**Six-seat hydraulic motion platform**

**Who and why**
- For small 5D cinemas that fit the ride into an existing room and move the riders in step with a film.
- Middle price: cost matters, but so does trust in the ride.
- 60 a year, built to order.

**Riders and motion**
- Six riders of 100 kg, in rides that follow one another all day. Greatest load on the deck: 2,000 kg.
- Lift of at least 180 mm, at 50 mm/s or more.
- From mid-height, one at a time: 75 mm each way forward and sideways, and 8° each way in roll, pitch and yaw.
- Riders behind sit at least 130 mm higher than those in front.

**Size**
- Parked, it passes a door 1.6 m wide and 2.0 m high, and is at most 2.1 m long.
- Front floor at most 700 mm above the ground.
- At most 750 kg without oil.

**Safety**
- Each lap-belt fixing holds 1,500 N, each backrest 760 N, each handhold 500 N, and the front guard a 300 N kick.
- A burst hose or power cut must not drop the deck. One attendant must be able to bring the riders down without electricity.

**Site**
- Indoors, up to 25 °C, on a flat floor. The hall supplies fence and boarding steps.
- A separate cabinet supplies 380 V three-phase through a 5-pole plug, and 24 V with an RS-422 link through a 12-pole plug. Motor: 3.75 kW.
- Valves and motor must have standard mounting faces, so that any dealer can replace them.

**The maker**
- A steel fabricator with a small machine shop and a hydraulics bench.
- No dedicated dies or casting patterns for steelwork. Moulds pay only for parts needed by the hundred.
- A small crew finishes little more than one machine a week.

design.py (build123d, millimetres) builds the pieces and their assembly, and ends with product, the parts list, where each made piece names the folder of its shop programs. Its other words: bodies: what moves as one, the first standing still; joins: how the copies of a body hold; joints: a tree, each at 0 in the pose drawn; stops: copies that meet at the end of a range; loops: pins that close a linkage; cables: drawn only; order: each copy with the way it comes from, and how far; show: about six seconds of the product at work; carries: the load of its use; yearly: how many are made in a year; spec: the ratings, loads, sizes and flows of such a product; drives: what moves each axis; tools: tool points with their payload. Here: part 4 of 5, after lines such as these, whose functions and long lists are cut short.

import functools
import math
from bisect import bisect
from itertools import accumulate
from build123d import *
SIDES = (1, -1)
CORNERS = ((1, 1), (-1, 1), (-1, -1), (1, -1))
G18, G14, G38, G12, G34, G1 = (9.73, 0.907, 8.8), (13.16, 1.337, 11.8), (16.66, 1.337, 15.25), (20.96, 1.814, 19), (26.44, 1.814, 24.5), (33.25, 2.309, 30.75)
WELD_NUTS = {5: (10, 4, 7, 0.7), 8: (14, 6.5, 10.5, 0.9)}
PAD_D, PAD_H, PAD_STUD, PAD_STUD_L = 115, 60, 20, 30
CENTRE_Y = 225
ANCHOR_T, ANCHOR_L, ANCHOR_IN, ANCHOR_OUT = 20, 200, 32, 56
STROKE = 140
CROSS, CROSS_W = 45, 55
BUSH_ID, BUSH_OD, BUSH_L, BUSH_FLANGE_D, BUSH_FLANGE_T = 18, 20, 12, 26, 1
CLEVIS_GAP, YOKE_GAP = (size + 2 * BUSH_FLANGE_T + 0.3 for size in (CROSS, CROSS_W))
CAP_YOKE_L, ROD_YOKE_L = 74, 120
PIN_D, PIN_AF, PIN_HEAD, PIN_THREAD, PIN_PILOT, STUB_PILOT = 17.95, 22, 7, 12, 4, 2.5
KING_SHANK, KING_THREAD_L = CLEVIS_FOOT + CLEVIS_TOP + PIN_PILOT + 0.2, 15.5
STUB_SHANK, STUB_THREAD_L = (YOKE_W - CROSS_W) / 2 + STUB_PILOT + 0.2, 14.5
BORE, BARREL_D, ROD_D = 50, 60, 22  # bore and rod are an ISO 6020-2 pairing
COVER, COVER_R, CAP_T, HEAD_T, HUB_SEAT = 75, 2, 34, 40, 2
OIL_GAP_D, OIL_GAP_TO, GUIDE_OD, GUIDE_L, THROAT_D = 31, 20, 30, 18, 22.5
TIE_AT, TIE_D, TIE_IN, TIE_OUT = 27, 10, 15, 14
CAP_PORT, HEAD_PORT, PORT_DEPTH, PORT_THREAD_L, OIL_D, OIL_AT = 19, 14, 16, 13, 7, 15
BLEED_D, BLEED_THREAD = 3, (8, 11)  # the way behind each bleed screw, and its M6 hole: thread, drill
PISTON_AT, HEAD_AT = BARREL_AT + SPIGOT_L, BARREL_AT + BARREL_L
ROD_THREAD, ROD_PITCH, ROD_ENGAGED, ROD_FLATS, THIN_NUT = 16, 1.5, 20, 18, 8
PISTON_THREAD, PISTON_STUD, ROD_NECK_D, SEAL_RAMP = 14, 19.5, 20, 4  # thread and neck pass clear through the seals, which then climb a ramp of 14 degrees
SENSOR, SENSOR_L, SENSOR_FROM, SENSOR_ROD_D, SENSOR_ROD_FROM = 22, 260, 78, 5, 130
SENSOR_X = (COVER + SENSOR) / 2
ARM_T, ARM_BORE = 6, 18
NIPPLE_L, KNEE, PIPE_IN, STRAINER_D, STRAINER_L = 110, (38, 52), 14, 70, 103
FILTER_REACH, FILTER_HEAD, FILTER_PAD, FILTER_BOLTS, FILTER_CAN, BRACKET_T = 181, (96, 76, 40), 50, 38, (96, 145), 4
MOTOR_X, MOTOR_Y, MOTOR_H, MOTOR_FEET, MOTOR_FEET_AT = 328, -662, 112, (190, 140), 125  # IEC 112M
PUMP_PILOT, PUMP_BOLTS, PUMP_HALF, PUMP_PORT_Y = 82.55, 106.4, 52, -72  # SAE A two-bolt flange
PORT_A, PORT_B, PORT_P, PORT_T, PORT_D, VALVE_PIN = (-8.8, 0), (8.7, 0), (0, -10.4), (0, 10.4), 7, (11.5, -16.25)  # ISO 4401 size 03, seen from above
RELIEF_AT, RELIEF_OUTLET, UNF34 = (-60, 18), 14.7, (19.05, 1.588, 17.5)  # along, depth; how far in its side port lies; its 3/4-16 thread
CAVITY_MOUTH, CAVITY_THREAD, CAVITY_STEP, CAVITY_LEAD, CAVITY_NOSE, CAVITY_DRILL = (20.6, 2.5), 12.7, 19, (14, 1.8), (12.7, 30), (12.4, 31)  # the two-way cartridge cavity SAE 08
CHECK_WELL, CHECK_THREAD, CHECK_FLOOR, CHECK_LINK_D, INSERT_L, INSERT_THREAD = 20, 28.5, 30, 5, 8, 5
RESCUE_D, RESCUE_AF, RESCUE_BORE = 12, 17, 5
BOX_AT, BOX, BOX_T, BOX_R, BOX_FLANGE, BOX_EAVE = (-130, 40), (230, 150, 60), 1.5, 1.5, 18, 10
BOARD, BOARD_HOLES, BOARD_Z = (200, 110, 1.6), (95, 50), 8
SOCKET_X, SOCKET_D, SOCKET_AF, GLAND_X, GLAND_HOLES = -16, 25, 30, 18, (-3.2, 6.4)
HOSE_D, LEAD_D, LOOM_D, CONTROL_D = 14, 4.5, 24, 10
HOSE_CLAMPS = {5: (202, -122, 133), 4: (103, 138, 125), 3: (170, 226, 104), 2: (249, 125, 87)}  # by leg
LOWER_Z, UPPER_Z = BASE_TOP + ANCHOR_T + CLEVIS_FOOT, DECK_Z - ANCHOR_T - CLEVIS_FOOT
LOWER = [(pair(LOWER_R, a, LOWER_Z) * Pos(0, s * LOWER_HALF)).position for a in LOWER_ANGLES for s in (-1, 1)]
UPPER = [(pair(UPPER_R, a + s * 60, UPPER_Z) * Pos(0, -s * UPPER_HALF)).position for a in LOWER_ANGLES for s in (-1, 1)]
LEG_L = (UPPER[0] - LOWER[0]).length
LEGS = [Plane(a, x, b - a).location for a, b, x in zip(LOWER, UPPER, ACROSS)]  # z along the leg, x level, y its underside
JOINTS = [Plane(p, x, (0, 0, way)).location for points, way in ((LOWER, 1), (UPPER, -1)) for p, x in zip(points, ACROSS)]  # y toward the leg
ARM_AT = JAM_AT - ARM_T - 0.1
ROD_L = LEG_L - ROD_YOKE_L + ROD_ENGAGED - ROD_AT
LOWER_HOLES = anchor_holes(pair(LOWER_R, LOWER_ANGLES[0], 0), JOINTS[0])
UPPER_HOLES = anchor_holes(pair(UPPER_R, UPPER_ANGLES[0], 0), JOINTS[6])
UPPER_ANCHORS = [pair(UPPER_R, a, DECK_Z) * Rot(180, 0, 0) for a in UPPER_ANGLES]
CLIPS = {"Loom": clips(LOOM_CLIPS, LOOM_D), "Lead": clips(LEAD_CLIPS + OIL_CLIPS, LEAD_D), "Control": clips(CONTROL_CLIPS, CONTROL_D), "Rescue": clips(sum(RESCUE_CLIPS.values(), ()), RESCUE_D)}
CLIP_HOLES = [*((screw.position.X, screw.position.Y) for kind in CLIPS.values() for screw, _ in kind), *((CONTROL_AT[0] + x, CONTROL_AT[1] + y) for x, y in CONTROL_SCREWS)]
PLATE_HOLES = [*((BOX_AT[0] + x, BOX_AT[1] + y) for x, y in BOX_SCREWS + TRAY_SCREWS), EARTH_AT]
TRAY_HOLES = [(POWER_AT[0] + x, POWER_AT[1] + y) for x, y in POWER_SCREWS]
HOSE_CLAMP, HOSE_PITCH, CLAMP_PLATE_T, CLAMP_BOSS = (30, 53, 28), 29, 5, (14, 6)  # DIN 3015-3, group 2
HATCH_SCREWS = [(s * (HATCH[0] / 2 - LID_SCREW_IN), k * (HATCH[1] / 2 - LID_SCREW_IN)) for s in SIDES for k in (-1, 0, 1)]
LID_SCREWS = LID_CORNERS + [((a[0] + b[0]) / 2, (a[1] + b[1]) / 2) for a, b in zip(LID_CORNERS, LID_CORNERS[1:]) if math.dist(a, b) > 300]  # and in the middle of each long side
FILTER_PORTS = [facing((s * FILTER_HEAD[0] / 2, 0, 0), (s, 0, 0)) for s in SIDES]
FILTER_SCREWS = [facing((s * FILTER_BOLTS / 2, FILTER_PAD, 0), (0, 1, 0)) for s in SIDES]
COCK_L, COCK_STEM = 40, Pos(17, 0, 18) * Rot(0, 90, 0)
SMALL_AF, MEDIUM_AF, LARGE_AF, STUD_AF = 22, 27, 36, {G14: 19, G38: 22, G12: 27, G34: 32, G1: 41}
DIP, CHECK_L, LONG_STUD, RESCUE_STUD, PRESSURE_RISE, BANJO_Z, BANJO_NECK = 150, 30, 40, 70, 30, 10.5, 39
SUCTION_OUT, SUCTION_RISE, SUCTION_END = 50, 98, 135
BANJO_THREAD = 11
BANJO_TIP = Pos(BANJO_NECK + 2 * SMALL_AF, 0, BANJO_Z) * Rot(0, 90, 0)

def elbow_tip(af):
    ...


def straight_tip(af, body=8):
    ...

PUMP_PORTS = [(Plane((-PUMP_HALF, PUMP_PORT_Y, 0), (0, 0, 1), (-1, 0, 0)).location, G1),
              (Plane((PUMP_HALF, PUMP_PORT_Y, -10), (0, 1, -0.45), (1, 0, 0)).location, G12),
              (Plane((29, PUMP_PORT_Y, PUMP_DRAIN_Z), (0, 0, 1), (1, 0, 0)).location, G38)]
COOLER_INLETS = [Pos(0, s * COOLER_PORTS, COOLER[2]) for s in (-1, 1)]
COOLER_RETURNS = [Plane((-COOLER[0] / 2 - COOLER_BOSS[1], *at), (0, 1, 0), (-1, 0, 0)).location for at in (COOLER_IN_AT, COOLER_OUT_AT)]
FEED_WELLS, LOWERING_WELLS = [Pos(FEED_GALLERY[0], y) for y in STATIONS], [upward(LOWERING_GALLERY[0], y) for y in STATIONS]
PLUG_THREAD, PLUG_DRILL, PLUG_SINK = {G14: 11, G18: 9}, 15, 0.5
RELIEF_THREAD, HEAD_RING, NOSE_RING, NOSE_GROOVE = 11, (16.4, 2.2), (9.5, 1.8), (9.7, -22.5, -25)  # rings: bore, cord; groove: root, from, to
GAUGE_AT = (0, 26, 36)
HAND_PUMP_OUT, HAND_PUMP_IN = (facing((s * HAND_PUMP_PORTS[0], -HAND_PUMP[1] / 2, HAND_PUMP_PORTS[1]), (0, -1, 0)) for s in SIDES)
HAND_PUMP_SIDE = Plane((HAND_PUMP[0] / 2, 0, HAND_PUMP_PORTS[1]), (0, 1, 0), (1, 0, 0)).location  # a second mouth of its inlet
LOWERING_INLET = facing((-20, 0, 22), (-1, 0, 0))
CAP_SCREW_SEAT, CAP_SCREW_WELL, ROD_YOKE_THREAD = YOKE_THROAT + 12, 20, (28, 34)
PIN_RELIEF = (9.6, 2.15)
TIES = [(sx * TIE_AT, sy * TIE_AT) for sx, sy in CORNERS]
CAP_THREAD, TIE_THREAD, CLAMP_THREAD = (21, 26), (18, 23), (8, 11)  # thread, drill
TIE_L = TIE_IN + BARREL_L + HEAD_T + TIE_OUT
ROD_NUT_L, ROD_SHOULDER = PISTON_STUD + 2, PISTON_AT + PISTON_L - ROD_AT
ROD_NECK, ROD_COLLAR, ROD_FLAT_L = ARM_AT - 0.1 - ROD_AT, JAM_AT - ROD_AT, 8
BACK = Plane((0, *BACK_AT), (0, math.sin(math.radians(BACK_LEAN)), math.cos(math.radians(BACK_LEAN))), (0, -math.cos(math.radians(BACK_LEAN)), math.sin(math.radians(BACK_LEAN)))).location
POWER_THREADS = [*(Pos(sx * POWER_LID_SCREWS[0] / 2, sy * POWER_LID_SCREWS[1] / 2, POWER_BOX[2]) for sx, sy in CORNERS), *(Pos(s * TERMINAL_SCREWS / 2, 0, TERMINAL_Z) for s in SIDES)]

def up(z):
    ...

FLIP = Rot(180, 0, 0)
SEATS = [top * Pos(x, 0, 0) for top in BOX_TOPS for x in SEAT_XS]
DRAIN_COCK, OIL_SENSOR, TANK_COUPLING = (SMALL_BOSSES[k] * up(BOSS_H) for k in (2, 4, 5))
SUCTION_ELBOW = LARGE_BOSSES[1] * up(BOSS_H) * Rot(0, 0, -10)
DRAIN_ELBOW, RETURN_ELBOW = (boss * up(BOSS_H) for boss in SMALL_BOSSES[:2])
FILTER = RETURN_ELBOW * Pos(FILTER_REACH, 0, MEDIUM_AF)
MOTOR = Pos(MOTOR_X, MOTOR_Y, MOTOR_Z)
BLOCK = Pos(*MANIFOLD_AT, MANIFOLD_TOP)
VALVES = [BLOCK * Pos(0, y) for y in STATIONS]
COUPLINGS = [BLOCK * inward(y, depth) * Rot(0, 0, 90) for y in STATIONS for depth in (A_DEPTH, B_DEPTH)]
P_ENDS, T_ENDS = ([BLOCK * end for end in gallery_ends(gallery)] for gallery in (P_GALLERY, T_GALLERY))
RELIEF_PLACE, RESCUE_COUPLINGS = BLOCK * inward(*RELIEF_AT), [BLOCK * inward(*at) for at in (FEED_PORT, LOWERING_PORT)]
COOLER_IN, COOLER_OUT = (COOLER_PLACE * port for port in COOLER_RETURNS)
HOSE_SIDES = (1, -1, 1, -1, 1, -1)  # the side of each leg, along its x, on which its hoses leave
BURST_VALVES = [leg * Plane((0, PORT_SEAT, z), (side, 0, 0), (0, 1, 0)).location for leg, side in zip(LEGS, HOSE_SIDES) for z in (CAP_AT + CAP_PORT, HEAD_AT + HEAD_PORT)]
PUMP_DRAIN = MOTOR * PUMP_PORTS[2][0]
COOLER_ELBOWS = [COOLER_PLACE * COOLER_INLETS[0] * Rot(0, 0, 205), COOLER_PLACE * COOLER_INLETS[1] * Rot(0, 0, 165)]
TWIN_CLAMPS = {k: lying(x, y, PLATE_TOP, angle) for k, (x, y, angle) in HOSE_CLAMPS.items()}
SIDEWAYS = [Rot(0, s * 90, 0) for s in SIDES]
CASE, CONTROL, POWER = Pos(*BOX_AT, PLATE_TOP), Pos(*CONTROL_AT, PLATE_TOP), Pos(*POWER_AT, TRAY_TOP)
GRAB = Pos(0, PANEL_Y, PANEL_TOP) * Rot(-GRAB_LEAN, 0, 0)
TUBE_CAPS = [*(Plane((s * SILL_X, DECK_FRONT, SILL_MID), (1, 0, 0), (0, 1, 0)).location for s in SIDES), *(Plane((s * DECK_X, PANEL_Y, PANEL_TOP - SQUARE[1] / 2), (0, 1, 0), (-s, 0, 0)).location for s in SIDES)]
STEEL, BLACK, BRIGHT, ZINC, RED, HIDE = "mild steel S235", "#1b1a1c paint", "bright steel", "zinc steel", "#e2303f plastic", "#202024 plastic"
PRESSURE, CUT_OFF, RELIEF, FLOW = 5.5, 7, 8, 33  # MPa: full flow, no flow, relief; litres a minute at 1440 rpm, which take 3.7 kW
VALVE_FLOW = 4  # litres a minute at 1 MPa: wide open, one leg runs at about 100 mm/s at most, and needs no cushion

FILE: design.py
PISTON_AREA = math.pi * BORE ** 2 / 4
SIX = range(1, 7)


def made(names, material, finish):
    return {name: {"folder": name.lower().replace(" ", "_"), "material": material, "finish": finish} for name in names}


def unit(name, material, finish, grams, *threads, **more):
    return {"bought": name, "material": material, "finish": finish, "grams": grams, **({"threads": list(threads)} if threads else {}), **more}


def standard(name, finish=ZINC):
    return {"bought": name, "finish": finish}


def thread(size, length, place=Pos(), male=True):
    """A thread that runs from the place's origin down its z."""
    return {"male": male, "d": size[0], "pitch": size[1], "from": spot(place), "to": spot(place * up(-length))}


def spot(place):
    return [round(v, 9) + 0 for v in (place if isinstance(place, Vector) else place.position)]


def way(place, x=0, y=0, z=1):
    """A direction of the place's own frame."""
    return [round(v, 12) + 0 for v in ((place * Pos(x, y, z)).position - place.position).normalized()]


def nth(name, k, each=1):
    """The copies of a piece that belong to the k-th leg, joint, seat or valve."""
    return [f"{name}-{(k - 1) * each + i + 1}" for i in range(each)]


def every(name, count):
    return nth(name, 1, count)


def one(names, k):
    return [f"{name}-{k}" for name in names]


def joined(kind, piece, others):
    return [[piece, other, kind] for other in others]


def put(names, side=(0, 0, 1), travel=150):
    return {"put": [names] if isinstance(names, str) else names, "from": list(side), "travel": travel}


def group(name, first, *steps):
    return {"group": name, "steps": [{"put": [first]}, *steps]}


BASE_STEEL = {"Base side": 2, "Base end": 2, "Main beam": 1, "Inner rail": 2, "Girder": 2, "Rear beam": 1, "Outrigger": 4, "Short tie": 2, "Tray": 1, "Tank bearer": 2, "Base plate": 1, "Lower anchor": 3, "Motor bar": 2, "Manifold pad": 2, "Foot post": 4,
              "Tank bottom": 1, "Sump": 1, "Sump end": 2, "Tank outer wall": 1, "Tank inner wall": 1, "Baffle": 1, "Tank rim": 1, "Tank lid": 1, "Hatch ring": 1, "Hatch": 1, "Large boss": 2, "Small boss": 6, "Filter bracket": 1,
              "Hand pump pad": 1, "Lever hook": 2}
DECK_STEEL = {"Frame side": 2, "Frame end": 2, "Frame corner": 4, "Joist": 2, "Front stringer": 2, "Rear stringer": 2, "Upper anchor": 3, "Sill": 2, "Floor bar": 4, "Step post": 4, "Cross bar": 3, "Floor": 2,
              "Seat post A": 4, "Seat post B": 4, "Seat post C": 4, "Seat post D": 4, "Seat bearer": 4, "Front box": 1, "Rear box": 1, "Skirt": 2, "Step skirt": 2, "Rear skirt": 2,
              "Panel post": 3, "Front panel": 1, "Tube cap": 4, "Rail foot": 2, "Grab rail": 1, "Hoop": 1, "Hoop stay": 2, "Hoop gusset": 2, "Rear hoop": 1}
TUBES = ["Base side", "Base end", "Main beam", "Inner rail", "Girder", "Rear beam", "Outrigger", "Short tie", "Tank bearer", "Frame side", "Frame end", "Frame corner", "Joist", "Front stringer", "Rear stringer", "Sill", "Floor bar",
         "Step post", "Cross bar", *(f"Seat post {letter}" for letter in "ABCD"), "Panel post", "Rail foot", "Grab rail", "Hoop", "Hoop stay", "Rear hoop", "Back frame"]
COVERS = {"Back foam": "Back cover", "Back pad": "Pad cover", "Right wing": "Right wing cover", "Left wing": "Left wing cover", "Cushion": "Cushion cover", "Bolster": "Bolster cover"}
SEAT_PARTS = {"Seat pan": 1, "Back frame": 1, "Back strap": 4, "Belt anchor": 2, "Seat nut": 4, "Seat bolt": 4, **{name: 1 + (foam == "Bolster") for foam in COVERS for name in (foam, COVERS[foam])},
              "Right bezel": 2, "Left bezel": 2, "Buckle belt": 1, "Tongue belt": 1, "Belt bolt": 2}
BARREL_PARTS = {"Cap yoke": 1, "Yoke bush": 2, "Yoke screw": 1, "Yoke pin": 1, "Cap cover": 1, "Barrel": 1, "Barrel ring": 2, "Head cover": 1, "Rod guide": 1, "Rod seal": 1, "Wiper": 1, "Tie rod": 4, "Tie nut": 4,
                "Burst valve": 2, "Bleed screw": 2, "Sensor": 1, "Sensor clamp": 2, "Clamp screw": 4}
ROD_PARTS = {"Piston rod": 1, "Piston": 1, "Piston ring": 1, "Piston seal": 1, "Wear band": 1, "Piston nut": 1, "Rod nut": 1, "Rod yoke": 1}
CROSS_PARTS = {"Cross": 1, "Cross bush": 2, "Trunnion": 2}


def kit(parts, k=1):
    return [copy for name, each in parts.items() for copy in nth(name, k, each)]


COOLER_NAME = "air-blast oil cooler with two circuits, 40 and 10 L/min, with fan 230 V 38 W and guard"
RELIEF_NAME = f"cartridge relief valve SAE 08, 3/4-16 UNF, 40 L/min, set to {10 * RELIEF} bar, with its O-rings"
HAND_PUMP_NAME = "double-acting hand pump 45 cm3, G1/4, with 30 bar relief valve and lever"
COCK_NAME = "ball cock G1/2, male and female, with wing handle"
GAUGE_NAME = "pressure gauge 63 mm, 0 to 100 bar, G1/4"
VALVE_NAME = f"proportional solenoid valve 4/3 closed centre, ISO 4401-03, {VALVE_FLOW} L/min at 1 MPa, 24 V 22 W, with plugs"
FILTER_NAME = "spin-on return filter G3/4, 60 L/min, 10 um, with 1.7 bar bypass and indicator"
POWER_NAME = "junction box IP66 with lid and 5-pole terminal block, 400 V 20 A"
CLAMP_NAME = "twin hose clamp DIN 3015-3, 14 mm, with weld plate"
SENSOR_NAME = "linear potentiometer 175 mm 5 kohm with clamps"
M4, M5, M6, M8, M10, M12, M16, M20, M25 = (4, 0.7), (5, 0.8), (6, 1), (8, 1.25), (10, 1.5), (12, 1.75), (ROD_THREAD, ROD_PITCH), (20, 2.5), (SOCKET_D, 1.5)

pieces = {
    **made([*BASE_STEEL, *DECK_STEEL, "Seat pan", "Back strap", "Belt anchor"], STEEL, BLACK),
    **made(TUBES, "structural steel S355", BLACK),
    **made(["Box tray", "Box lid"], "steel DC01", BLACK),
    **made(["Manifold"], STEEL, "#6fa23f paint"),
    **made(["Barrel"], "structural steel S355", "#2a78c2 paint"),
    **made(["Cap cover", "Head cover"], "steel C45", "blackened steel"),
    **made(["Clevis", "Cap yoke", "Rod yoke", "Cross"], "steel C45", ZINC),
    **made(["King pin", "Trunnion"], "alloy steel 42CrMo4", "blackened steel"),
    **made(["Tie rod"], "bolt steel 23MnB4", ZINC),
    **made(["Piston rod"], "steel C45", "chrome"),
    **made(["Piston"], "steel C45", BRIGHT),
    **made(["Sensor arm"], "aluminium 6061-T6", "aluminium"),
    **made(["Lid gasket", "Hatch gasket"], "rubber NBR", "black rubber"),
    **made(COVERS, "foam", "#3a3a3c plastic"),
    **made(COVERS.values(), "leather", HIDE),
    **made(["Pad cover", "Cushion cover"], "leather", RED),
    **made(["Right bezel", "Left bezel"], "ABS", "black plastic"),
    **made(["Driver board"], "FR4", "green plastic"),
    "Foot": unit("rubber machine foot 115 x 60, M20 stud", "rubber", "#6b4632 rubber", 950, thread(M20, PAD_STUD_L, up(PAD_H + PAD_STUD_L))),
    "Breather": unit("filler breather G1 with basket", "steel", "chrome", 250, thread(G1, 15)),
    "Suction elbow": unit("stud elbow G1 with hose end DN25", "steel", ZINC, 560, thread(G1, 12)),
    "Suction nipple": unit("barrel nipple G1 x 110, EN 10241", "steel", "steel", 250, thread(G1, PIPE_IN + 3, up(NIPPLE_L)), thread(G1, PIPE_IN + 3, up(PIPE_IN + 3))),
    "Suction knee": unit("malleable elbow G1, male and female, EN 10242 A4", "cast iron", "steel", 240, thread(G1, PIPE_IN + 3, up(KNEE[0]), False), thread(G1, PIPE_IN + 3, Pos(0, KNEE[1]) * Rot(-90, 0, 0))),
    "Suction strainer": unit("suction strainer G1, 63 L/min, 125 um", "stainless steel", "stainless steel", 260, thread(G1, PIPE_IN + 3, up(PIPE_IN + 3), False)),
    "Drain elbow": unit("stud elbow G1/2 with dip tube and hose end", "steel", "brass", 300, thread(G12, 12)),
    "Return elbow": unit("stud elbow G1/2 with dip tube and swivel standpipe G3/4", "steel", ZINC, 480, thread(G12, 12), thread(G34, 12, Pos(FILTER_REACH - FILTER_HEAD[0] / 2 + 12, 0, MEDIUM_AF) * Rot(0, 90, 0))),
    "Return filter": unit(FILTER_NAME, "aluminium", "dark grey paint", 450, *[thread(G34, 16, at, False) for at in FILTER_PORTS], *[thread(M8, 16, at, False) for at in FILTER_SCREWS], thread(G34, 14, up(-FILTER_HEAD[2] / 2))),
    "Filter can": unit("spin-on filter cartridge G3/4, 10 um, 96 x 145", "steel", BLACK, 600, thread(G34, 18, male=False)),
    "Filter coupling": unit("stud coupling G3/4 with hose end", "steel", ZINC, 230, thread(G34, 12)),
    "Level gauge": unit("oil level gauge G1/2 with thermometer", "aluminium", "dark grey paint", 140, thread(G12, 13)),
    "Oil sensor": unit("oil temperature sensor, NTC 10 kohm, G1/2, with lead", "brass", "nickel", 90, thread(G12, 12)),
    "Drain cock": unit(COCK_NAME, "brass", "nickel", 150, thread(G12, 12), thread(G12, 14, up(COCK_L), False)),
    "Cock handle": unit(COCK_NAME, "aluminium", BLACK, 8),
    "Plug": unit("screw plug G1/2 with seal", "steel", ZINC, 50, thread(G12, 12)),
    "Motor": unit("induction motor 380 V 3.75 kW 4-pole, IEC 112M, hollow shaft, with thermal protector", "cast iron", "#2b2c27 paint", 40000, thread(M8, 16, Pos(0, MOTOR_FEET_AT, 110), False),
                  *[thread(M10, 22, Pos(s * PUMP_BOLTS / 2, 0) * Rot(90, 0, 0), False) for s in SIDES]),
    "Eye bolt": unit("lifting eye bolt DIN 580 M8", "steel", "brass", 60, thread(M8, 13)),
    "Pump": unit("variable vane pump 25 cm3, 7 MPa, SAE A", "cast iron", "#33373f paint", 8500, *[thread(size, 16, at, False) for at, size in PUMP_PORTS]),
    "Suction bend": unit("swept hose end G1, DN25", "steel", ZINC, 520, thread(G1, 12)),
    "Pressure elbow": unit("long stud elbow G1/2 with hose end", "steel", ZINC, 320, thread(G12, 12)),
    "Port elbow": unit("stud elbow G3/8 with hose end", "steel", ZINC, 150, thread(G38, 12)),
    "Burst valve": unit("hose-burst valve in a banjo G3/8, shuts at 20 L/min, with sealing rings and hose end", "steel", ZINC, 220, thread(G38, BANJO_THREAD)),
    "Bleed screw": unit("bleed screw M6 with sealing ring", "steel", ZINC, 4, thread(M6, BLEED_THREAD[0] - 2)),
    "Port coupling": unit("long stud coupling G3/8 with hose end", "steel", ZINC, 205, thread(G38, 12)),
    "Drain coupling": unit("stud coupling G3/8 with hose end", "steel", ZINC, 110, thread(G38, 12)),
    "Return coupling": unit("stud coupling G1/2 with hose end", "steel", ZINC, 200, thread(G12, 12)),
    "Check valve": unit("in-line check valve G1/2 with hose end", "steel", "brass", 320, thread(G12, 12)),
    "Cooler elbow": unit("stud elbow G1/2 with hose end", "steel", ZINC, 270, thread(G12, 12)),
    "Relief valve": unit(RELIEF_NAME, "steel", ZINC, 130, thread(UNF34, RELIEF_THREAD - CAVITY_MOUTH[1] - 0.1, up(-CAVITY_MOUTH[1] - 0.1))),
    "Relief head ring": unit(RELIEF_NAME, "rubber NBR", "black rubber", 0.3),
    "Relief nose ring": unit(RELIEF_NAME, "rubber NBR", "black rubber", 0.1),
    "Feed check": unit("screw-in check valve G1/8, opens at 0.2 bar", "steel", "steel", 4, thread(G18, INSERT_THREAD)),
    "Lowering check": unit("screw-in restrictor check valve G1/8, 0.4 mm orifice with screen", "steel", "steel", 4, thread(G18, INSERT_THREAD)),
    "Gallery plug": unit("socket plug DIN 906, 1/4 inch", "steel", ZINC, 8, thread(G14, PLUG_THREAD[G14] - 1)),
    "Link plug": unit("socket plug DIN 906, 1/8 inch", "steel", ZINC, 4, thread(G18, PLUG_THREAD[G18] - 1)),
    "Rescue coupling": unit("long stud coupling G1/4 with hose end", "steel", ZINC, 210, thread(G14, 12)),
    "Pump coupling": unit("stud coupling G1/4 with hose end", "steel", ZINC, 70, thread(G14, 12)),
    "Tank coupling": unit("stud coupling G1/2 with hose end DN6", "steel", ZINC, 110, thread(G12, 12)),
    "Hand pump": unit(HAND_PUMP_NAME, "cast iron", BLACK, 2900, *[thread(G14, 14, at, False) for at in (HAND_PUMP_OUT, HAND_PUMP_IN, HAND_PUMP_SIDE)]),
    "Pump lever": unit(HAND_PUMP_NAME, "steel", BLACK, 520),
    "Lowering valve": unit("angle needle valve G1/4, 210 bar, with knob", "steel", "red paint", 220, thread(G14, 12), thread(G14, 14, LOWERING_INLET, False)),
    "Gauge cock": unit("gauge needle cock G1/2 to G1/4", "brass", "brass", 280, thread(G12, 12), thread(G14, 14, Pos(GAUGE_AT) * Rot(-90, 0, 0), False)),
    "Gauge": unit(GAUGE_NAME, "stainless steel", "chrome", 200, thread(G14, 11)),
    "Gauge dial": unit(GAUGE_NAME, "aluminium", "white paint", 8),
    "Cooler": unit(COOLER_NAME, "aluminium", BLACK, 3300, *[thread(G38, 16, at, False) for at in COOLER_INLETS], *[thread(G12, 16, at, False) for at in COOLER_RETURNS]),
    "Fan": unit(COOLER_NAME, "aluminium", "#55565c paint", 600),
    "Fan guard": unit(COOLER_NAME, "steel", "chrome", 90),
    "Valve": unit(VALVE_NAME, "cast iron", "#26262a paint", 1900),
    "Coil plug": unit(VALVE_NAME, "PA6", "#a9a4a8 plastic", 25),
    "Sensor": unit(SENSOR_NAME, "aluminium", "aluminium", 210),
    "Sensor rod": unit(SENSOR_NAME, "stainless steel", "stainless steel", 45, thread(M5, ARM_T + 8, up(ARM_AT + ARM_T + 8 - SENSOR_ROD_FROM))),
    "Sensor clamp": unit(SENSOR_NAME, "PA6-GF30", "black plastic", 10),
    "Cross bush": unit("PTFE-lined bronze flange bush 18 x 20 x 12, 60 MPa moving", "phosphor bronze", "bronze", 8),
    "Yoke bush": unit("PTFE-lined bronze flange bush 18 x 20 x 12, 60 MPa moving", "phosphor bronze", "bronze", 8),
    "Rod guide": unit("bronze guide bush 22 x 30 x 18", "phosphor bronze", "bronze", 20),
    "Rod seal": unit("polyurethane rod seal 22 x 28 x 5.6", "TPU", "#2c56a8 rubber", 2),
    "Wiper": unit("polyurethane wiper seal 22 x 28 x 4, ISO 6195 type C", "TPU", "#2c56a8 rubber", 1),
    "Piston seal": unit("polyurethane piston seal 50 x 42 x 5.6", "TPU", "#2c56a8 rubber", 4),
    "Wear band": unit("split guide ring 50 x 47 x 14.7", "PTFE", "brown plastic", 8, flexible=True),
    "Barrel ring": standard("ORING 46x2.5", "black rubber"),
    "Piston ring": standard("ORING 16x2", "black rubber"),
    "Buckle belt": unit("lap belt, buckle half, 510 long, 46 mm webbing", "fabric", "black fabric", 260),
    "Tongue belt": unit("lap belt, adjustable tongue half, to 600 long, 46 mm webbing", "fabric", "black fabric", 160),
    "Cable entry": unit("cable entry grommet strip, 12 leads", "rubber", "black rubber", 20),
    "Sensor entry": unit("cable entry grommet strip, 7 leads", "rubber", "black rubber", 20),
    "Control gland": unit("cable gland M16", "PA6", "grey plastic", 8, thread(M16, 8)),
    "Gland nut": unit("lock nut M16 x 1.5", "brass", "nickel", 4, thread(M16, 4, up(4), False)),
    "Power box": unit(POWER_NAME, "aluminium", BLACK, 480, *[thread(M4, 10, boss, False) for boss in POWER_THREADS]),
    "Power lid": unit(POWER_NAME, "aluminium", BLACK, 140),
    "Terminal strip": unit(POWER_NAME, "PA6", "grey plastic", 70),
    **{f"{kind} clip": unit(f"rubber-lined cable clip DIN 3016, {d} mm", "steel", ZINC, grams) for kind, d, grams in (("Loom", LOOM_D, 12), ("Lead", LEAD_D, 4), ("Control", CONTROL_D, 6), ("Rescue", RESCUE_D, 7))},
    "Clamp plate": unit(CLAMP_NAME, "steel", BLACK, 65, thread(M8, CLAMP_PLATE_T + CLAMP_BOSS[1], up(CLAMP_PLATE_T + CLAMP_BOSS[1]), False)),
    "Hose clamp": unit(CLAMP_NAME, "PP", "black plastic", 45),
    "Power socket": unit("panel inlet 5-pole 400 V 16 A, keyed", "PA6", "black plastic", 40, thread(M25, 12)),
    "Control socket": unit("surface inlet 12-pole 24 V 16 A, keyed, IP65, with cable gland", "PA6", "black plastic", 70),
    "Gland": unit("cable gland M25 for two leads", "PA6", "grey plastic", 15, thread(M25, 12)),
    "Socket nut": unit("lock nut M25 x 1.5", "brass", "nickel", 9, thread(M25, 5, up(5), False)),
    "Lock washer": unit("toothed lock washer DIN 6797 A M5", "steel", ZINC, 0.2),
    "Earth lug": unit("ring terminal M5, 4 mm2", "copper", "tin", 2),
    "Lid screw": standard("ISO7380 M5x10", "blackened steel"), "Filter bolt": standard("ISO4017 M8x16"), "Motor bolt": standard("ISO4017 M10x30"), "Pump bolt": standard("ISO4017 M10x25"),
    "Cooler bolt": standard("ISO4017 M8x20"), "Cooler nut": standard("ISO7040 M8"), "Manifold screw": standard("ISO4762 M8x75", "blackened steel"),
    "Valve screw": standard("ISO4762 M5x50", "blackened steel"), "Box screw": standard("ISO4762 M5x12"), "Standoff": standard("STANDOFF M3x8"), "Board screw": standard("ISO4762 M3x6"),
    "Clevis screw": standard("ISO4762 M12x95"), "Yoke screw": standard("ISO4762 M12x30"), "Tie nut": standard("ISO7040 M10"), "Piston nut": standard("ISO10511 M14x1.5"), "Rod nut": standard("ISO4035 M16x1.5"),
    "Clamp screw": standard("ISO4762 M4x30", "blackened steel"), "Sensor nut": standard("ISO7040 M5"),
    "Seat bolt": standard("ISO4017 M8x20"), "Belt bolt": standard("ISO4017 M10x25"), "Terminal screw": standard("ISO4762 M4x12"), "Power lid screw": standard("ISO4762 M4x16"),
    "Clip screw": standard("ISO4762 M5x16"), "Clip nut": standard("ISO7040 M5"), "Clamp bolt": standard("ISO4017 M8x30"), "Hand pump screw": standard("ISO4762 M8x60"),
    **{name: unit(f"weld nut DIN 929 M{size[0]}", "steel", "steel", grams, thread(size, WELD_NUTS[size[0]][1] + WELD_NUTS[size[0]][3], up(WELD_NUTS[size[0]][1]), False)) for name, size, grams in (("Plate nut", M5, 2), ("Seat nut", M8, 6))},
    "Yoke pin": unit("slotted spring pin ISO 8752 5 x 14", "spring steel", "blackened steel", 1.3),
}
pieces["King pin"]["threads"] = [thread(M12, KING_THREAD_L - PIN_RELIEF[1], up(-KING_SHANK - PIN_RELIEF[1]))]
pieces["Trunnion"]["threads"] = [thread(M12, STUB_THREAD_L - PIN_RELIEF[1], up(-STUB_SHANK - PIN_RELIEF[1]))]
pieces["Cross"]["threads"] = [thread(M12, STUB_THREAD_L + 1, side * up(CROSS_W / 2 - STUB_PILOT), False) for side in SIDEWAYS]
pieces["Tie rod"]["threads"] = [thread(M10, TIE_IN + 3, up(TIE_IN + 3)), thread(M10, TIE_OUT + 7, up(TIE_L))]
pieces["Cap cover"]["threads"] = [thread(M10, TIE_THREAD[0], Pos(x, y, CAP_T), False) for x, y in TIES]
pieces["Piston rod"]["threads"] = [thread((PISTON_THREAD, ROD_PITCH), ROD_NUT_L, up(ROD_NUT_L)), thread(M16, ROD_L - ROD_COLLAR - 2.65, up(ROD_L))]
pieces["Rod yoke"]["threads"] = [thread(M16, ROD_YOKE_THREAD[0], up(ROD_YOKE_L), False)]
for name, holes in (("Lower anchor", LOWER_HOLES), ("Upper anchor", UPPER_HOLES)):
    pieces[name]["threads"] = [thread(M12, ANCHOR_T - PIN_PILOT, Pos(x, y, ANCHOR_T - PIN_PILOT), False) for x, y in holes[0]]

bodies = {"base": [], "deck": [*kit(DECK_STEEL), *(copy for k in SIX for copy in kit(SEAT_PARTS, k) + one(("Clevis", "Clevis screw", "King pin"), k + 6)), "Lock washer-10", "Earth lug-3", "Box screw-10"]}
# The crosses' hinges and the rods' twist have no range here, because the six strokes set them. Below, a cross swivels 21 degrees each way and tilts from -12 to 25;
# above, it swivels 20 each way and tilts from -10 to 22. The forks are clear over all of that, but none could turn right round
joints, loops, stops = [], [], []
for k, leg, low, high in zip(SIX, LEGS, LOWER, UPPER):
    bodies[f"lower cross {k}"] = kit(CROSS_PARTS, k)
    bodies[f"barrel {k}"] = kit(BARREL_PARTS, k)
    bodies[f"rod {k}"] = kit(ROD_PARTS, k) + nth("Yoke bush", k + 6, 2)
    bodies[f"upper cross {k}"] = kit(CROSS_PARTS, k + 6)
    bodies[f"slider {k}"] = one(("Sensor rod", "Sensor arm", "Sensor nut"), k)
    joints += [
        {"name": f"swivel {k}", "type": "hinge", "on": "base", "moves": f"lower cross {k}", "at": spot(low), "axis": [0, 0, 1]},
        {"name": f"tilt {k}", "type": "hinge", "on": f"lower cross {k}", "moves": f"barrel {k}", "at": spot(low), "axis": way(leg, 1, 0, 0)},
        {"name": f"leg {k}", "type": "turn-slide", "on": f"barrel {k}", "moves": f"rod {k}", "at": spot(leg * up(HEAD_AT + OIL_GAP_TO + GUIDE_L / 2)), "axis": way(leg), "range": {"slide": [0, STROKE]}},
        {"name": f"sensor {k}", "type": "slide", "on": f"barrel {k}", "moves": f"slider {k}", "at": spot(leg * Pos(SENSOR_X, 0, HEAD_AT)), "axis": way(leg), "range": [0, STROKE]},
    ]
    loops.append({"between": [f"rod {k}", f"slider {k}"], "at": spot(leg * up(ARM_AT + ARM_T / 2)), "axis": way(leg)})
    if k == 1:
        joints += [{"name": "knuckle", "type": "hinge", "on": "rod 1", "moves": "upper cross 1", "at": spot(high), "axis": way(leg, 1, 0, 0)},
                   {"name": "deck swivel 1", "type": "hinge", "on": "upper cross 1", "moves": "deck", "at": spot(high), "axis": [0, 0, 1]}]
    else:
        joints.append({"name": f"deck swivel {k}", "type": "hinge", "on": "deck", "moves": f"upper cross {k}", "at": spot(high), "axis": [0, 0, 1]})
        loops += [{"between": [f"rod {k}", f"upper cross {k}"], "at": spot(leg * Pos(s * (YOKE_GAP + BUSH_L) / 2, 0, LEG_L)), "axis": way(leg, 1, 0, 0)} for s in SIDES]  # its two trunnions
    stops += [{"joint": f"leg {k}.slide", "at": at, "between": one(("Piston", end), k)} for at, end in ((0, "Cap cover"), (STROKE, "Head cover"))]

PLATE_NUTS = every("Plate nut", len(PLATE_HOLES))
TRAY_NUTS = every("Plate nut", len(PLATE_HOLES) + len(TRAY_HOLES))[len(PLATE_HOLES):]
SIDE_SHEETS = ("Skirt", "Step skirt", "Rear skirt")
CORNER_BARS = ((1, 1, 1), (2, 2, 1), (3, 2, 2), (4, 1, 2))  # each corner, and the side and end that meet there
# Welds are MIG fillets and butts: oil-tight all round on the tank, stitched on the other sheet and along girders, sills and seat frames; weld nuts are projection welded.
# Screws and pins without a lock nut or toothed washer go in with medium thread locker, and pipe threads seal on their own rings, which aren't drawn
joins = [
    *(j for side in every("Base side", 2) for j in joined("weld", side, [*every("Base end", 2), "Main beam-1"])),
    *(j for k in (1, 2) for j in joined("weld", f"Inner rail-{k}", ["Main beam-1", "Base end-1", "Rear beam-1", "Base plate-1"])),
    *(j for k in (1, 2) for j in joined("weld", f"Girder-{k}", [f"Inner rail-{k}", "Main beam-1", *every("Base end", 2)])),
    *(j for k in (1, 2) for piece in (f"Outrigger-{k}", f"Outrigger-{k + 2}", f"Short tie-{k}") for j in joined("weld", piece, one(("Base side", "Inner rail"), k))),
    *(j for k in (1, 2) for piece in one(("Tank bearer", "Motor bar"), k) for j in joined("weld", piece, ["Base end-2", "Main beam-1"])),
    *joined("weld", "Tray-1", ["Girder-1", *every("Motor bar", 2), *TRAY_NUTS]),
    *joined("weld", "Base plate-1", ["Base end-1", "Main beam-1", *PLATE_NUTS, *every("Clamp plate", len(HOSE_CLAMPS))]),
    *joined("weld", "Main beam-1", ["Lower anchor-3", "Manifold pad-1", "Tank bottom-1"]), *joined("weld", "Manifold pad-2", ["Short tie-1", "Inner rail-1"]), *joined("weld", "Tank bottom-1", every("Tank bearer", 2)),
    *joined("weld", "Base end-1", ["Hand pump pad-1", *every("Lever hook", 2)]), *joined("rests", "Pump lever-1", every("Lever hook", 2)),
    *(j for k in (1, 2) for j in joined("weld", f"Lower anchor-{k}", [f"Inner rail-{k}", f"Outrigger-{k + 2}"])),
    *(j for k, side, end in CORNER_BARS for j in joined("weld", f"Foot post-{k}", [f"Base side-{side}", f"Base end-{end}"])),
    *(j for plate in ("Tank bottom-1", "Tank rim-1") for j in joined("weld", plate, ["Tank outer wall-1", "Tank inner wall-1"])),
    *joined("weld", "Tank outer wall-1", ["Tank inner wall-1", "Small boss-4"]), *joined("weld", "Tank inner wall-1", ["Filter bracket-1", "Small boss-6"]),
    ["Sump end-1", "Small boss-5", "weld"], ["Sump end-2", "Small boss-3", "weld"], *joined("weld", "Sump-1", [*every("Sump end", 2), "Baffle-1"]), *joined("weld", "Tank bottom-1", ["Sump-1", *every("Sump end", 2)]),

    *joined("weld", "Tank lid-1", ["Large boss-1", *every("Small boss", 2), "Hatch ring-1"]), ["Hatch-1", "Large boss-2", "weld"],
    *joined("press", "Box tray-1", every("Standoff", 6)), *joined("snap", "Box tray-1", ["Cable entry-1", "Sensor entry-1"]),
    *(j for k, side, end in CORNER_BARS for j in joined("weld", f"Frame corner-{k}", [f"Frame side-{side}", f"Frame end-{end}"])),
    *(j for k in (1, 2) for j in joined("weld", f"Joist-{k}", [*every("Frame side", 2), "Upper anchor-1", "Upper anchor-3"])),
    *(j for k in (1, 2) for j in joined("weld", f"Front stringer-{k}", ["Joist-1", "Frame end-2"]) + joined("weld", f"Rear stringer-{k}", ["Joist-2", "Frame end-1"])), ["Upper anchor-2", "Frame end-1", "weld"],
    *(j for k in (1, 2) for j in joined("weld", f"Sill-{k}", [*one(("Frame side", *SIDE_SHEETS, "Tube cap", "Step post", "Seat post A", "Seat post B", "Seat post C", "Seat post D"), k), f"Step post-{k + 2}", *every("Floor bar", 4), "Floor-1", "Rear hoop-1"])),
    *(j for k in (1, 2) for j in joined("weld", f"Cross bar-{k}", [*nth("Step post", k, 2), "Floor-2"])),
    *(j for k, letter in enumerate("ABCD", 1) for j in joined("weld", f"Seat bearer-{k}", [*every(f"Seat post {letter}", 4), "Front box-1" if k < 3 else "Rear box-1"])),
    *([f"Seat post {letter}-{k + 2}", f"{row} stringer-{k}", "weld"] for row, letters in (("Front", "AB"), ("Rear", "CD")) for letter in letters for k in (1, 2)),
    *(j for k in (1, 2) for j in joined("weld", f"Step skirt-{k}", [*one(("Skirt", "Rear skirt"), k), "Floor-2"]) + joined("weld", f"Hoop gusset-{k}", ["Hoop-1", "Floor-2"])),
    ["Floor bar-1", "Frame end-2", "weld"], ["Floor bar-4", "Rear box-1", "weld"], *(j for k in (2, 3) for j in joined("weld", f"Floor bar-{k}", every("Front stringer", 2))),
    *joined("weld", "Floor-1", [*every("Floor bar", 3), "Front box-1", *every("Panel post", 3)]), *joined("weld", "Floor-2", ["Front box-1", "Rear box-1"]),
    *joined("weld", "Front box-1", [*every("Skirt", 2), "Hoop-1"]), ["Hoop-1", "Floor-2", "weld"], *joined("weld", "Rear box-1", [*every("Rear skirt", 2), "Rear hoop-1"]),
    *(j for stay in every("Hoop stay", 2) for j in joined("weld", stay, ["Floor-2", "Front box-1", "Hoop-1"])),
    *joined("weld", "Cross bar-3", [*every("Panel post", 3), *every("Rail foot", 2), *nth("Tube cap", 2, 2)]), *joined("weld", "Grab rail-1", every("Rail foot", 2)),
    *joined("weld", "Front panel-1", ["Cross bar-3", *every("Panel post", 3), "Floor-1"]),  # feet push on it, so each of its two bays is welded on all four edges
]
# The covers are glued to their foams and sewn together; the edges that wrap under the pan and into the seams aren't drawn
for k in SIX:
    joins += [*joined("weld", f"Seat pan-{k}", [f"Back frame-{k}", *nth("Seat nut", k, 4), *nth("Belt anchor", k, 2)]),
              *joined("weld", f"Back frame-{k}", [*nth("Back strap", k, 4), *nth("Belt anchor", k, 2)]),
              *joined("glue", f"Seat pan-{k}", [f"Cushion-{k}", *nth("Bolster", k, 2)]),
              *(j for foam in ("Back foam", "Back pad") for j in joined("glue", f"{foam}-{k}", nth("Back strap", k, 4))),
              *joined("glue", f"Back foam-{k}", one(("Back pad", "Right wing", "Left wing"), k)),
              *([core, skin, "glue"] for foam, hide in COVERS.items() for core, skin in zip(nth(foam, k, SEAT_PARTS[foam]), nth(hide, k, SEAT_PARTS[foam]))),
              *joined("sew", f"Back cover-{k}", one(("Pad cover", "Right wing cover", "Left wing cover"), k)),
              *(j for hide, n in (("Pad cover", 2 * k - 1), ("Back cover", 2 * k)) for j in joined("glue", f"{hide}-{k}", one(("Right bezel", "Left bezel"), n))),
              *joined("press", f"Cap yoke-{k}", nth("Yoke bush", k, 2)), *joined("press", f"Rod yoke-{k}", nth("Yoke bush", k + 6, 2)), [f"Head cover-{k}", f"Rod guide-{k}", "press"],
              *(j for n in (k, k + 6) for j in joined("press", f"Cross-{n}", nth("Cross bush", n, 2)))]

BELOW = (0, 0, -1)


def leg_steps(k, leg):
    out, back, right, left, under = way(leg), way(leg, z=-1), way(leg, 1, 0, 0), way(leg, -1, 0, 0), way(leg, 0, 1, 0)
    steps = [
        group(f"piston {k}", f"Piston-{k}", put(f"Piston ring-{k}", out, 20), put(f"Piston seal-{k}", out, 30), put(f"Wear band-{k}", back, 30), put(f"Piston rod-{k}", out, 50), put(f"Piston nut-{k}", back, 40)),
        group(f"head {k}", f"Head cover-{k}", put(f"Rod seal-{k}", back, 60), put(f"Rod guide-{k}", back, 60), put(f"Wiper-{k}", out, 20), put(f"Barrel ring-{2 * k}", back, 20)),
        *(group(f"cross {n}", f"Cross-{n}", put(f"Cross bush-{2 * n - 1}", way(JOINTS[n - 1]), 20), put(f"Cross bush-{2 * n}", way(JOINTS[n - 1], z=-1), 20)) for n in (k, k + 6)),
        *(group(f"yoke {n}", f"{name}-{k}", put(f"Yoke bush-{2 * n - 1}", way(JOINTS[n - 1], -1, 0, 0), 14), put(f"Yoke bush-{2 * n}", way(JOINTS[n - 1], 1, 0, 0), 14)) for n, name in ((k, "Cap yoke"), (k + 6, "Rod yoke"))),
        group(f"gauge bar {k}", f"Sensor-{k}", put(f"Sensor rod-{k}", out, 220)),
        group(f"leg {k}", f"Cap cover-{k}", put(f"Yoke pin-{k}", back, 15), put(f"@yoke {k}", back, 20), put(f"Yoke screw-{k}", back, 100), put(f"Barrel ring-{2 * k - 1}", out, 20), put(f"Barrel-{k}", out, 30), put(f"@piston {k}", out, 220),
              put(nth("Tie rod", k, 4), out, 240), put(f"@head {k}", out, 130), put(nth("Tie nut", k, 4), out, 60), put(nth("Burst valve", k, 2), under, 30), put(nth("Bleed screw", k, 2), left, 20), put(f"@gauge bar {k}", right, 40),
              put(nth("Sensor clamp", k, 2), right, 40), put(nth("Clamp screw", k, 4), right, 50), put(f"Sensor arm-{k}", out, 50), put([f"Sensor nut-{k}", f"Rod nut-{k}"], out, 40), put(f"@yoke {k + 6}", out, 40),
              put(f"@cross {k}", back, 70), put(f"@cross {k + 6}", out, 70),
              *(put(f"Trunnion-{2 * n - i}", way(JOINTS[n - 1], s, 0, 0), 40) for n in (k, k + 6) for i, s in ((1, 1), (0, -1))),
              *(put(f"Clevis-{n}", way(JOINTS[n - 1], 0, -1, 0), 70) for n in (k, k + 6))),
    ]
    return steps + [put(f"@leg {k}", travel=400), put(one(("King pin", "Clevis screw"), k), travel=400)]


def seat_steps(k, seat):
    top, front, rear = way(seat), way(seat * BACK), way(seat * BACK, z=-1)
    sides = [way(seat, s, 0, 0) for s in SIDES]
    outward = {"Back foam": rear, "Back pad": front, "Right wing": front, "Left wing": front, "Cushion": top, "Bolster": top}
    return [
        *(group(f"covered {core}", core, put(skin, outward[foam], 140)) for foam, hide in COVERS.items() for core, skin in zip(nth(foam, k, SEAT_PARTS[foam]), nth(hide, k, SEAT_PARTS[foam]))),
        group(f"seat {k}", f"Seat pan-{k}", put([f"Back frame-{k}", *nth("Seat nut", k, 4)], top, 80), *(put(f"Belt anchor-{2 * k - 1 + i}", sides[i], 30) for i in (0, 1)), put(nth("Back strap", k, 4), front, 30),
              *(put(f"@covered {foam}-{k}", outward[foam], 50) for foam in ("Back foam", "Back pad", "Right wing", "Left wing")),
              put(one(("Right bezel", "Left bezel"), 2 * k - 1), front, 60), put(one(("Right bezel", "Left bezel"), 2 * k), rear, 60),
              {"put": [f"@covered Cushion-{k}"], "path": [[v * 8 for v in top], [v * 450 for v in way(seat, 0, -1, 0.1)]]},
              *({"put": [f"@covered {bolster}"], "path": [[v * 3 for v in top], [v * 200 for v in way(seat, 0, -1, 0.5)]]} for bolster in nth("Bolster", k, 2)),
              put(one(("Buckle belt", "Tongue belt"), k), way(seat, 0, -0.6, 1), 150), *(put(f"Belt bolt-{2 * k - 1 + i}", sides[i], 30) for i in (0, 1))),
        put(f"@seat {k}", way(seat, 0, -0.1, 1), 900), put(nth("Seat bolt", k, 4), way(seat, z=-1), 450)]


# Base, tank, deck and seat frames are each welded in a jig and painted before anything is screwed to them. The legs lie on props until the hoisted deck is pinned to them.
order = [
    {"put": ["Base end-1"]}, put(every("Base side", 2)), put("Base end-2"), put("Main beam-1"), put(every("Inner rail", 2)), put(["Rear beam-1", *every("Outrigger", 4), *every("Short tie", 2)]),
    put([*every("Tank bearer", 2), *every("Manifold pad", 2), "Hand pump pad-1"]), put(every("Lever hook", 2), (0, 1, 0), 20), put([*every("Girder", 2), *every("Motor bar", 2), *every("Foot post", 4)], BELOW, 50),
    group("tray", "Tray-1", put(TRAY_NUTS, BELOW, 15)), put("@tray"), put(every("Lower anchor", 3)),
    group("plate", "Base plate-1", put(PLATE_NUTS, BELOW, 15), put(every("Clamp plate", len(HOSE_CLAMPS)), travel=15)), put("@plate"),
    group("rear end", "Sump end-1", put("Small boss-5", (0, 1, 0), 20)), group("front end", "Sump end-2", put("Small boss-3", (0, -1, 0), 20)),
    group("tank", "Sump-1", put("@rear end"), put("@front end"), put("Tank bottom-1"), put("Baffle-1", travel=180), put("Tank outer wall-1"), put("Tank inner wall-1"),
          put("Small boss-4", (-1, 0, 0), 20), put("Small boss-6", way(TANK_COUPLING), 20), put("Filter bracket-1", (1, 0, 0), 20), put("Tank rim-1")),
    put("@tank"), put(every("Foot", 4), BELOW, 50), put("Level gauge-1", (-1, 0, 0), 30), put("Tank coupling-1", way(TANK_COUPLING), 20), put("Oil sensor-1", (0, 1, 0), 50),
    put("Drain cock-1", (0, -1, 0), 80), put("Cock handle-1", way(DRAIN_COCK * COCK_STEM), 10), put("Plug-1", (0, -1, 0), 50),
    group("lid", "Tank lid-1", put(["Large boss-1", *every("Small boss", 2)], travel=30), put("Hatch ring-1", BELOW, 20)),
    group("hatch", "Hatch-1", put("Large boss-2", travel=30), put("Suction nipple-1", BELOW, 20), put("Suction knee-1", BELOW, 20), put("Suction strainer-1", (0, 1, 0), 20)),
    put("Lid gasket-1"), put("@lid"), put("Hatch gasket-1"), put("@hatch", travel=250), put(every("Lid screw", len(LID_SCREWS) + len(HATCH_SCREWS)), travel=20),
    put("Return elbow-1", travel=200), put(["Breather-1", "Suction elbow-1", "Drain elbow-1"], travel=200),
    put("Return filter-1", (1, 0, 0), 120), put(every("Filter bolt", 2), (0, 1, 0), 20), put("Filter coupling-1", (1, 0, 0), 20),
    group("power box", "Power box-1", put("Terminal strip-1", travel=100), put(every("Terminal screw", 2), travel=100), put("Power socket-1", (0, -1, 0), 20), put("Gland-1", (0, 1, 0), 20), put("Socket nut-1", (0, 1, 0), 15), put("Socket nut-2", (0, -1, 0), 15)),
    put("@power box"), put(["Lock washer-7", "Lock washer-8"]), put("Earth lug-1"), put(["Box screw-7", "Box screw-8"]), put("Power lid-1"), put(every("Power lid screw", 4), travel=20),
    group("pump set", "Motor-1", put("Eye bolt-1", travel=30), put("Pump-1", (0, -1, 0), 60), *({"put": [f"Pump bolt-{k}"], "path": [[0, -27, 0], [s * 160, 0, 0]]} for k, s in zip((1, 2), SIDES)),
          put("Suction bend-1", (-1, 0, 0), 20), put(["Pressure elbow-1", "Drain coupling-1"], (1, 0, 0), 20)),
    put("@pump set", travel=300), *({"put": [f"Motor bolt-{k}"], "path": [[0, 0, 31], [s * 26, 0, 0], [0, 0, 300]]} for k, (s, _) in enumerate(CORNERS, 1)),
    {"put": ["Filter can-1"], "path": [[0, 0, -16], [0, -90, 0], [0, 0, 300]]},
    group("valve block", "Manifold-1", put(every("Feed check", 6), travel=40), put(every("Lowering check", 6), BELOW, 40), put([*nth("Gallery plug", 1, 6), "Link plug-1"], travel=20), put([*nth("Gallery plug", 2, 6), "Link plug-2"], BELOW, 20),
          put(["Gallery plug-13", "Gallery plug-15"], (0, -1, 0), 20), put(["Gallery plug-14", "Gallery plug-16"], (0, 1, 0), 20), put("Gallery plug-17", (-1, 0, 0), 20),
          put(["Relief valve-1", "Relief head ring-1", "Relief nose ring-1"], (-1, 0, 0), 40), put(every("Rescue coupling", 2), (-1, 0, 0), 20), put(every("Port coupling", 12), (-1, 0, 0), 60),
          put(["Check valve-1", "Return coupling-1"], (0, -1, 0), 20), put(["Gauge cock-1", "Plug-2"], (0, 1, 0), 20), put(["Gauge-1", "Gauge dial-1"], travel=40)),
    put("@valve block", travel=250), put(every("Manifold screw", 4), travel=100), put(every("Valve", 6), travel=80), put(every("Valve screw", 24), travel=60), put(every("Coil plug", 12), travel=30),
    group("cooler", "Cooler-1", put("Fan-1", (1, 0, 0), 50), put("Fan guard-1", (1, 0, 0), 20), put(every("Port elbow", 2), travel=20), put(["Cooler elbow-1", "Return coupling-2"], (-1, 0, 0), 20)),
    put("@cooler", travel=250), put(every("Cooler bolt", 2), travel=200), put(every("Cooler nut", 2), BELOW, 30),
    group("hand pump", "Hand pump-1", put("Lowering valve-1", (1, 0, 0), 20), put(every("Pump coupling", 3), (0, -1, 0), 20)),
    put("@hand pump"), put(every("Hand pump screw", 4)), {"put": ["Pump lever-1"], "path": [[0, 0, 24], [0, 60, 0]]},
    group("driver box", "Box tray-1", put(every("Standoff", 6), BELOW, 15), put("Driver board-1", travel=70), put(every("Board screw", 6), travel=70), put("Cable entry-1", (0, -1, 0), 15), put("Sensor entry-1", (0, 1, 0), 15),
          put("Control gland-1", (0, 1, 0), 20), put("Gland nut-1", (0, -1, 0), 15)),
    put("@driver box"), put([f"Lock washer-{k}" for k in (5, 6, 9)]), put("Earth lug-2"), put([f"Box screw-{k}" for k in (5, 6, 9)]),
    put("Box lid-1"), put(every("Lock washer", 4)), put(every("Box screw", 4)),
    put(["Control socket-1", *(copy for kind, spots in CLIPS.items() for copy in every(f"{kind} clip", len(spots))), *every("Hose clamp", len(HOSE_CLAMPS))], travel=30),
    put([*every("Clip screw", len(CLIP_HOLES)), *every("Clamp bolt", len(HOSE_CLAMPS))], travel=40), put(every("Clip nut", len(CLIP_HOLES)), BELOW, 20),
    *(step for k, leg in zip(SIX, LEGS) for step in leg_steps(k, leg)),
    group("deck", "Frame end-1", put(["Frame corner-1", "Frame corner-2"]), put(every("Frame side", 2)), put(["Frame corner-3", "Frame corner-4"]), put("Frame end-2"), put(every("Joist", 2)),
          put([*every("Front stringer", 2), *every("Rear stringer", 2)]), put(every("Upper anchor", 3), BELOW), put(every("Sill", 2)), put(every("Floor bar", 4)),
          put([*every("Step post", 4), *(copy for letter in "ABCD" for copy in every(f"Seat post {letter}", 4))]), put([*every("Cross bar", 2), *every("Seat bearer", 4)], travel=300), put(every("Floor", 2), travel=400),
          put(["Front box-1", "Rear box-1"], travel=450), *(put(f"{sheet}-{k}", (s, 0, 0)) for k, s in zip((1, 2), SIDES) for sheet in SIDE_SHEETS),
          put(every("Hoop stay", 2), travel=60), put([*every("Panel post", 3), "Hoop-1", "Rear hoop-1"], travel=350), put(every("Hoop gusset", 2), (0, 1, 1), 30), put("Cross bar-3"), put("Front panel-1", (0, -1, 0)),
          *(put(f"Tube cap-{k}", way(cap, z=-1), 10) for k, cap in enumerate(TUBE_CAPS, 1)),
          put(every("Rail foot", 2)), put("Grab rail-1", way(GRAB)), put("Lock washer-10", BELOW, 30), put("Earth lug-3", BELOW, 30), put("Box screw-10", BELOW, 30),
          *(step for k, seat in zip(SIX, SEATS) for step in seat_steps(k, seat))),
    put("@deck", travel=400),
    *({"put": [copy for k in legs for copy in one(("King pin", "Clevis screw"), k + 6)], "path": [[0, 0, -102], [600 * v for v in way(anchor, 1, 0, 0)]]} for legs, anchor in zip(((6, 1), (2, 3), (4, 5)), UPPER_ANCHORS)),
]


def strokes(heave=0, surge=0, sway=0, roll=0, pitch=0, yaw=0):
    """What the controller does: the six strokes for one pose of the deck."""
    middle = Pos(0, CENTRE_Y, UPPER_Z)
    pose = Pos(sway, surge, heave) * middle * Rot(pitch, roll, yaw) * middle.inverse()
    return {f"leg {k}.slide": round(((pose * Pos(high)).position - low).length - LEG_L, 1) + 0 for k, low, high in zip(SIX, LOWER, UPPER)}


# With any six strokes the deck clears all that stands on the base; it leans 16 degrees at most. In play the controller keeps within 10 degrees and 85 mm of the middle, slows each leg
# before its stops, and asks for no more oil than the pump gives: the gallery then stays at 5.5 MPa, above the heaviest leg's 2 with six riders, and no leg feeds back into another.
# It bars every pose in which a leg would need more than 10.8 kN under 2,000 kg, and slows the legs wherever one would need more than 7 kN.
# The underside is open, so the ride stands inside a fence
MID_HEAVE, HEAVE, SPEED = 112, 205, round(FLOW * 1e6 / 60 / 6 / PISTON_AREA)
RIDE = [strokes(), strokes(MID_HEAVE, pitch=9), strokes(MID_HEAVE, pitch=-9), strokes(MID_HEAVE, roll=9), strokes(MID_HEAVE, yaw=9), strokes(MID_HEAVE, surge=-80), strokes(MID_HEAVE, sway=80), strokes(HEAVE), strokes()]
COUPLING_TIPS = [coupling * straight_tip(SMALL_AF, LONG_STUD) for coupling in COUPLINGS]
OIL_WAYS = [(P_ENDS[0] * straight_tip(MEDIUM_AF, CHECK_L) * up(-3), VALVES[5] * Pos(*PORT_P, 5)),  # from the pump's hose to the last valve's P
            (VALVES[5] * Pos(*PORT_T, 5), T_ENDS[0] * straight_tip(MEDIUM_AF) * up(-3)),  # from its T to the return hose
            *((VALVES[5] * Pos(*at, 5), tip * up(-3)) for at, tip in zip((PORT_A, PORT_B), COUPLING_TIPS[-2:])),  # from its A and B to the leg's hoses
            (P_ENDS[0] * up(-20), RELIEF_PLACE * up(-CAVITY_NOSE[1])), (RELIEF_PLACE * Pos(7.5, 0, -RELIEF_OUTLET), T_ENDS[0] * up(-20)),  # from P to the relief valve's nose, and from its waist to T
            (BURST_VALVES[0] * BANJO_TIP * up(-3), LEGS[0] * Pos(0, OIL_AT, PISTON_AT - 3)),  # to the piston's face
            (BURST_VALVES[1] * BANJO_TIP * up(-3), LEGS[0] * Pos(0, (BORE + ROD_D) / 4, HEAD_AT - 50))]  # to its rod side
RESCUE_TIPS = [coupling * straight_tip(RESCUE_AF, RESCUE_STUD) for coupling in RESCUE_COUPLINGS]
RESCUE_OIL_WAYS = [(tip * up(-3), BLOCK * wells[0] * up(-CHECK_FLOOR - 4)) for tip, wells in zip(RESCUE_TIPS, (FEED_WELLS, LOWERING_WELLS))]  # between each rescue hose and its furthest check valve


def tangents(points):
    """The heading of a smooth line at each of its inner points."""
    return [((c - b).normalized() + (b - a).normalized()).normalized() for a, b, c in zip(points, points[1:], points[2:])]


def lead(d, finish, *ways):
    """A hose or cable. Its ends are (body, place) and leave along the place's z; between them are points on the base, or places that it passes along their z."""
    (first, start), *middle, (last, end) = ways
    points = [p.position if isinstance(p, Location) else Vector(p) for p in (start, *middle, end)]
    headings = [way(p) if isinstance(p, Location) else spot(heading) for p, heading in zip(middle, tangents(points))]
    return {"d": d, "finish": finish, "through": [[first, spot(start), way(start)], *(["base", spot(p), h] for p, h in zip(points[1:], headings)), [last, spot(end), way(end, z=-1)]]}


def into_box(entry, hole, x, y):
    """The last of a lead's way: through the entry strip at hole, and down to its header on the board."""
    return [*(CASE * entry * Pos(hole, 0, z) * FLIP for z in (6, -BOX_T)), header(x, y)]


def header(x, y):
    return "base", CASE * Pos(x, y, BOARD_Z + BOARD[2])


def port(place, af=SMALL_AF):
    return "base", place * elbow_tip(af)


def mouths(place, length=14):
    """Where a hose or lead enters and leaves a clamp or clip."""
    return [place * up(s * length / 2) for s in (-1, 1)]


def held(runs, *holds):
    """The points of the runs, with the mouths of a clamp or clip between each run and the next."""
    return [point for run, hold in zip(runs, [*holds, []]) for point in (*run, *hold)]


def level(point, heading):
    return Plane(point, Vector(heading).cross(Vector(0, 0, 1)), heading).location


# The twelve leg hoses are compact DN8, 14 across, which bends at 55; none lies tighter than 75, and in every pose a rod hose has 70 to spare and a cap hose 35.
# The four long pairs pass a clamp that holds them off the plate.
# Their ways, from the manifold's front station to its rear one: leg, then A to the rod end and B to the cap end
HOSE_WAYS = [
    (6, [[(225, -287, 170), (80, -167, 194), (103, -53, 249), (215, -40, 325)]], [[(272, -268, 202), (267, -58, 322), (199, -3, 334), (115, -8, 305), (75, -72, 257)]]),
    (5, [[(308, -234, 200)], [(-9, 61, 217), (-138, 54, 275)]], [[(231, -171, 162)], [(18, -53, 196), (-65, -90, 211)]]),
    (4, [[(258, -136, 199), (111, 101, 163)], [(-81, 336, 222), (-273, 198, 341)]], [[(253, -125, 165), (167, 72, 162)], [(-75, 372, 194), (-264, 362, 202)]]),
    (3, [[(263, -74, 198), (214, 82, 175)], [(140, 376, 202), (22, 408, 406), (-47, 460, 430)]], [[(260, -74, 168), (167, 183, 162)], [(63, 339, 169), (-200, 354, 175)]]),
    (2, [[(267, -22, 187)], [(226, 253, 205), (57, 416, 396)]], [[(281, -27, 166)], [(168, 369, 162), (180, 432, 178)]]),
    (1, [[(209, 5, 216), (162, 92, 272), (227, 164, 329)]], [[(265, 44, 183), (243, 176, 206), (305, 277, 214)]]),
]
PRESSURE_WAY = [(443, -622, 163)]
RETURN_WAY = [(344, -491, 338)]
DRAIN_WAY = [(437, -417, 314), (302, -438, 334), (118, -533, 313)]
LOOM_WAY = [(507, -394, 257), (431, -359, 165), (328, -323, 159)]
MOTOR_WAY = [(84, -507, 125), (110, -430, 124), (155, -410, 171)]
FAN_WAY = [(107, -533, 148), (160, -432, 111), (248, -375, 108), (433, -364, 110), (553, -364, 120), (607, -392, 146)]
SENSOR_WAYS = [
    [[(368, 337, 261), (256, 452, 164)], [(64, 306, 152), (-64, 209, 169)]],
    [[(390, 742, 227), (324, 752, 163), (208, 661, 149)], [(24, 405, 152), (-82, 245, 157)]],
    [[(-262, 519, 260), (-185, 497, 181)], [(-167, 224, 162)]],
    [[(-621, 315, 234), (-593, 278, 166), (-395, 248, 150)], [(-197, 193, 165)]],
    [[(-125, -121, 250), (-173, -71, 207), (-322, -11, 157)], [(-248, 184, 158), (-195, 169, 174)]],
    [[(212, -373, 222), (192, -345, 160), (136, -238, 159), (112, -169, 173), (95, -90, 164)], [(25, 167, 157), (-48, 180, 171)]],
]
OIL_LEAD_WAY = [[(-134, -355, 150), (-125, -260, 150)], [(30, -150, 180)], [(0, 150, 160), (-55, 160, 175)]]
RESCUE_WAYS = {
    "feed": [[(216, 101, 214)], [(231, 458, 170)], [(-127, 678, 171)]],
    "lowering": [[(251, 2, 229), (239, 124, 231)], [(240, 495, 172)], [(-12, 656, 162)]],
    "tank": [[(-387, 174, 171)], [(-271, 446, 163)], []],
}
BOND_WAY = [[], [(0, 590, 168), (0, 490, 320), (0, 570, 490)]]
HOSE, CORD, WIRE, EARTH = "black rubber", "black plastic", "#2f66c4 plastic", "#9db52c plastic"
cables = []
for n, (k, *ways) in enumerate(HOSE_WAYS):
    for i, runs in enumerate(ways):
        clamps = [mouths(TWIN_CLAMPS[k] * Pos(0, (i - 0.5) * HOSE_PITCH * HOSE_SIDES[k - 1], CLAMP_PLATE_T + HOSE_CLAMP[2] / 2) * Rot(0, 90, 0), HOSE_CLAMP[0] + 4)] if k in HOSE_CLAMPS else []
        cables.append(lead(HOSE_D, HOSE, ("base", COUPLING_TIPS[2 * n + i]), *held(runs, *clamps), (f"barrel {k}", BURST_VALVES[2 * k - 1 - i] * BANJO_TIP)))
# The main return and the pump's case drain each pass one circuit of the cooler, which sheds 45 W/K; tank, cylinders and hoses shed 30 more.
# The show draws 19 litres a minute and makes 2.4 kW with the pump's own losses: ridden without a pause, the oil settles 32 K above the room
cables += [
    lead(33, HOSE, port(SUCTION_ELBOW, LARGE_AF), ("base", MOTOR * PUMP_PORTS[0][0] * Pos(SUCTION_RISE, 0, SUCTION_END))),
    lead(19, HOSE, port(MOTOR * PUMP_PORTS[1][0] * up(PRESSURE_RISE), MEDIUM_AF), *PRESSURE_WAY, ("base", P_ENDS[0] * straight_tip(MEDIUM_AF, CHECK_L))),
    lead(22, HOSE, ("base", T_ENDS[0] * straight_tip(MEDIUM_AF)), port(COOLER_IN, MEDIUM_AF)),
    lead(22, HOSE, ("base", COOLER_OUT * straight_tip(MEDIUM_AF)), *RETURN_WAY, ("base", FILTER * FILTER_PORTS[0] * straight_tip(MEDIUM_AF))),
    lead(12, HOSE, ("base", PUMP_DRAIN * straight_tip(SMALL_AF)), port(COOLER_ELBOWS[0])),
    lead(12, HOSE, port(COOLER_ELBOWS[1]), *DRAIN_WAY, port(DRAIN_ELBOW)),
]
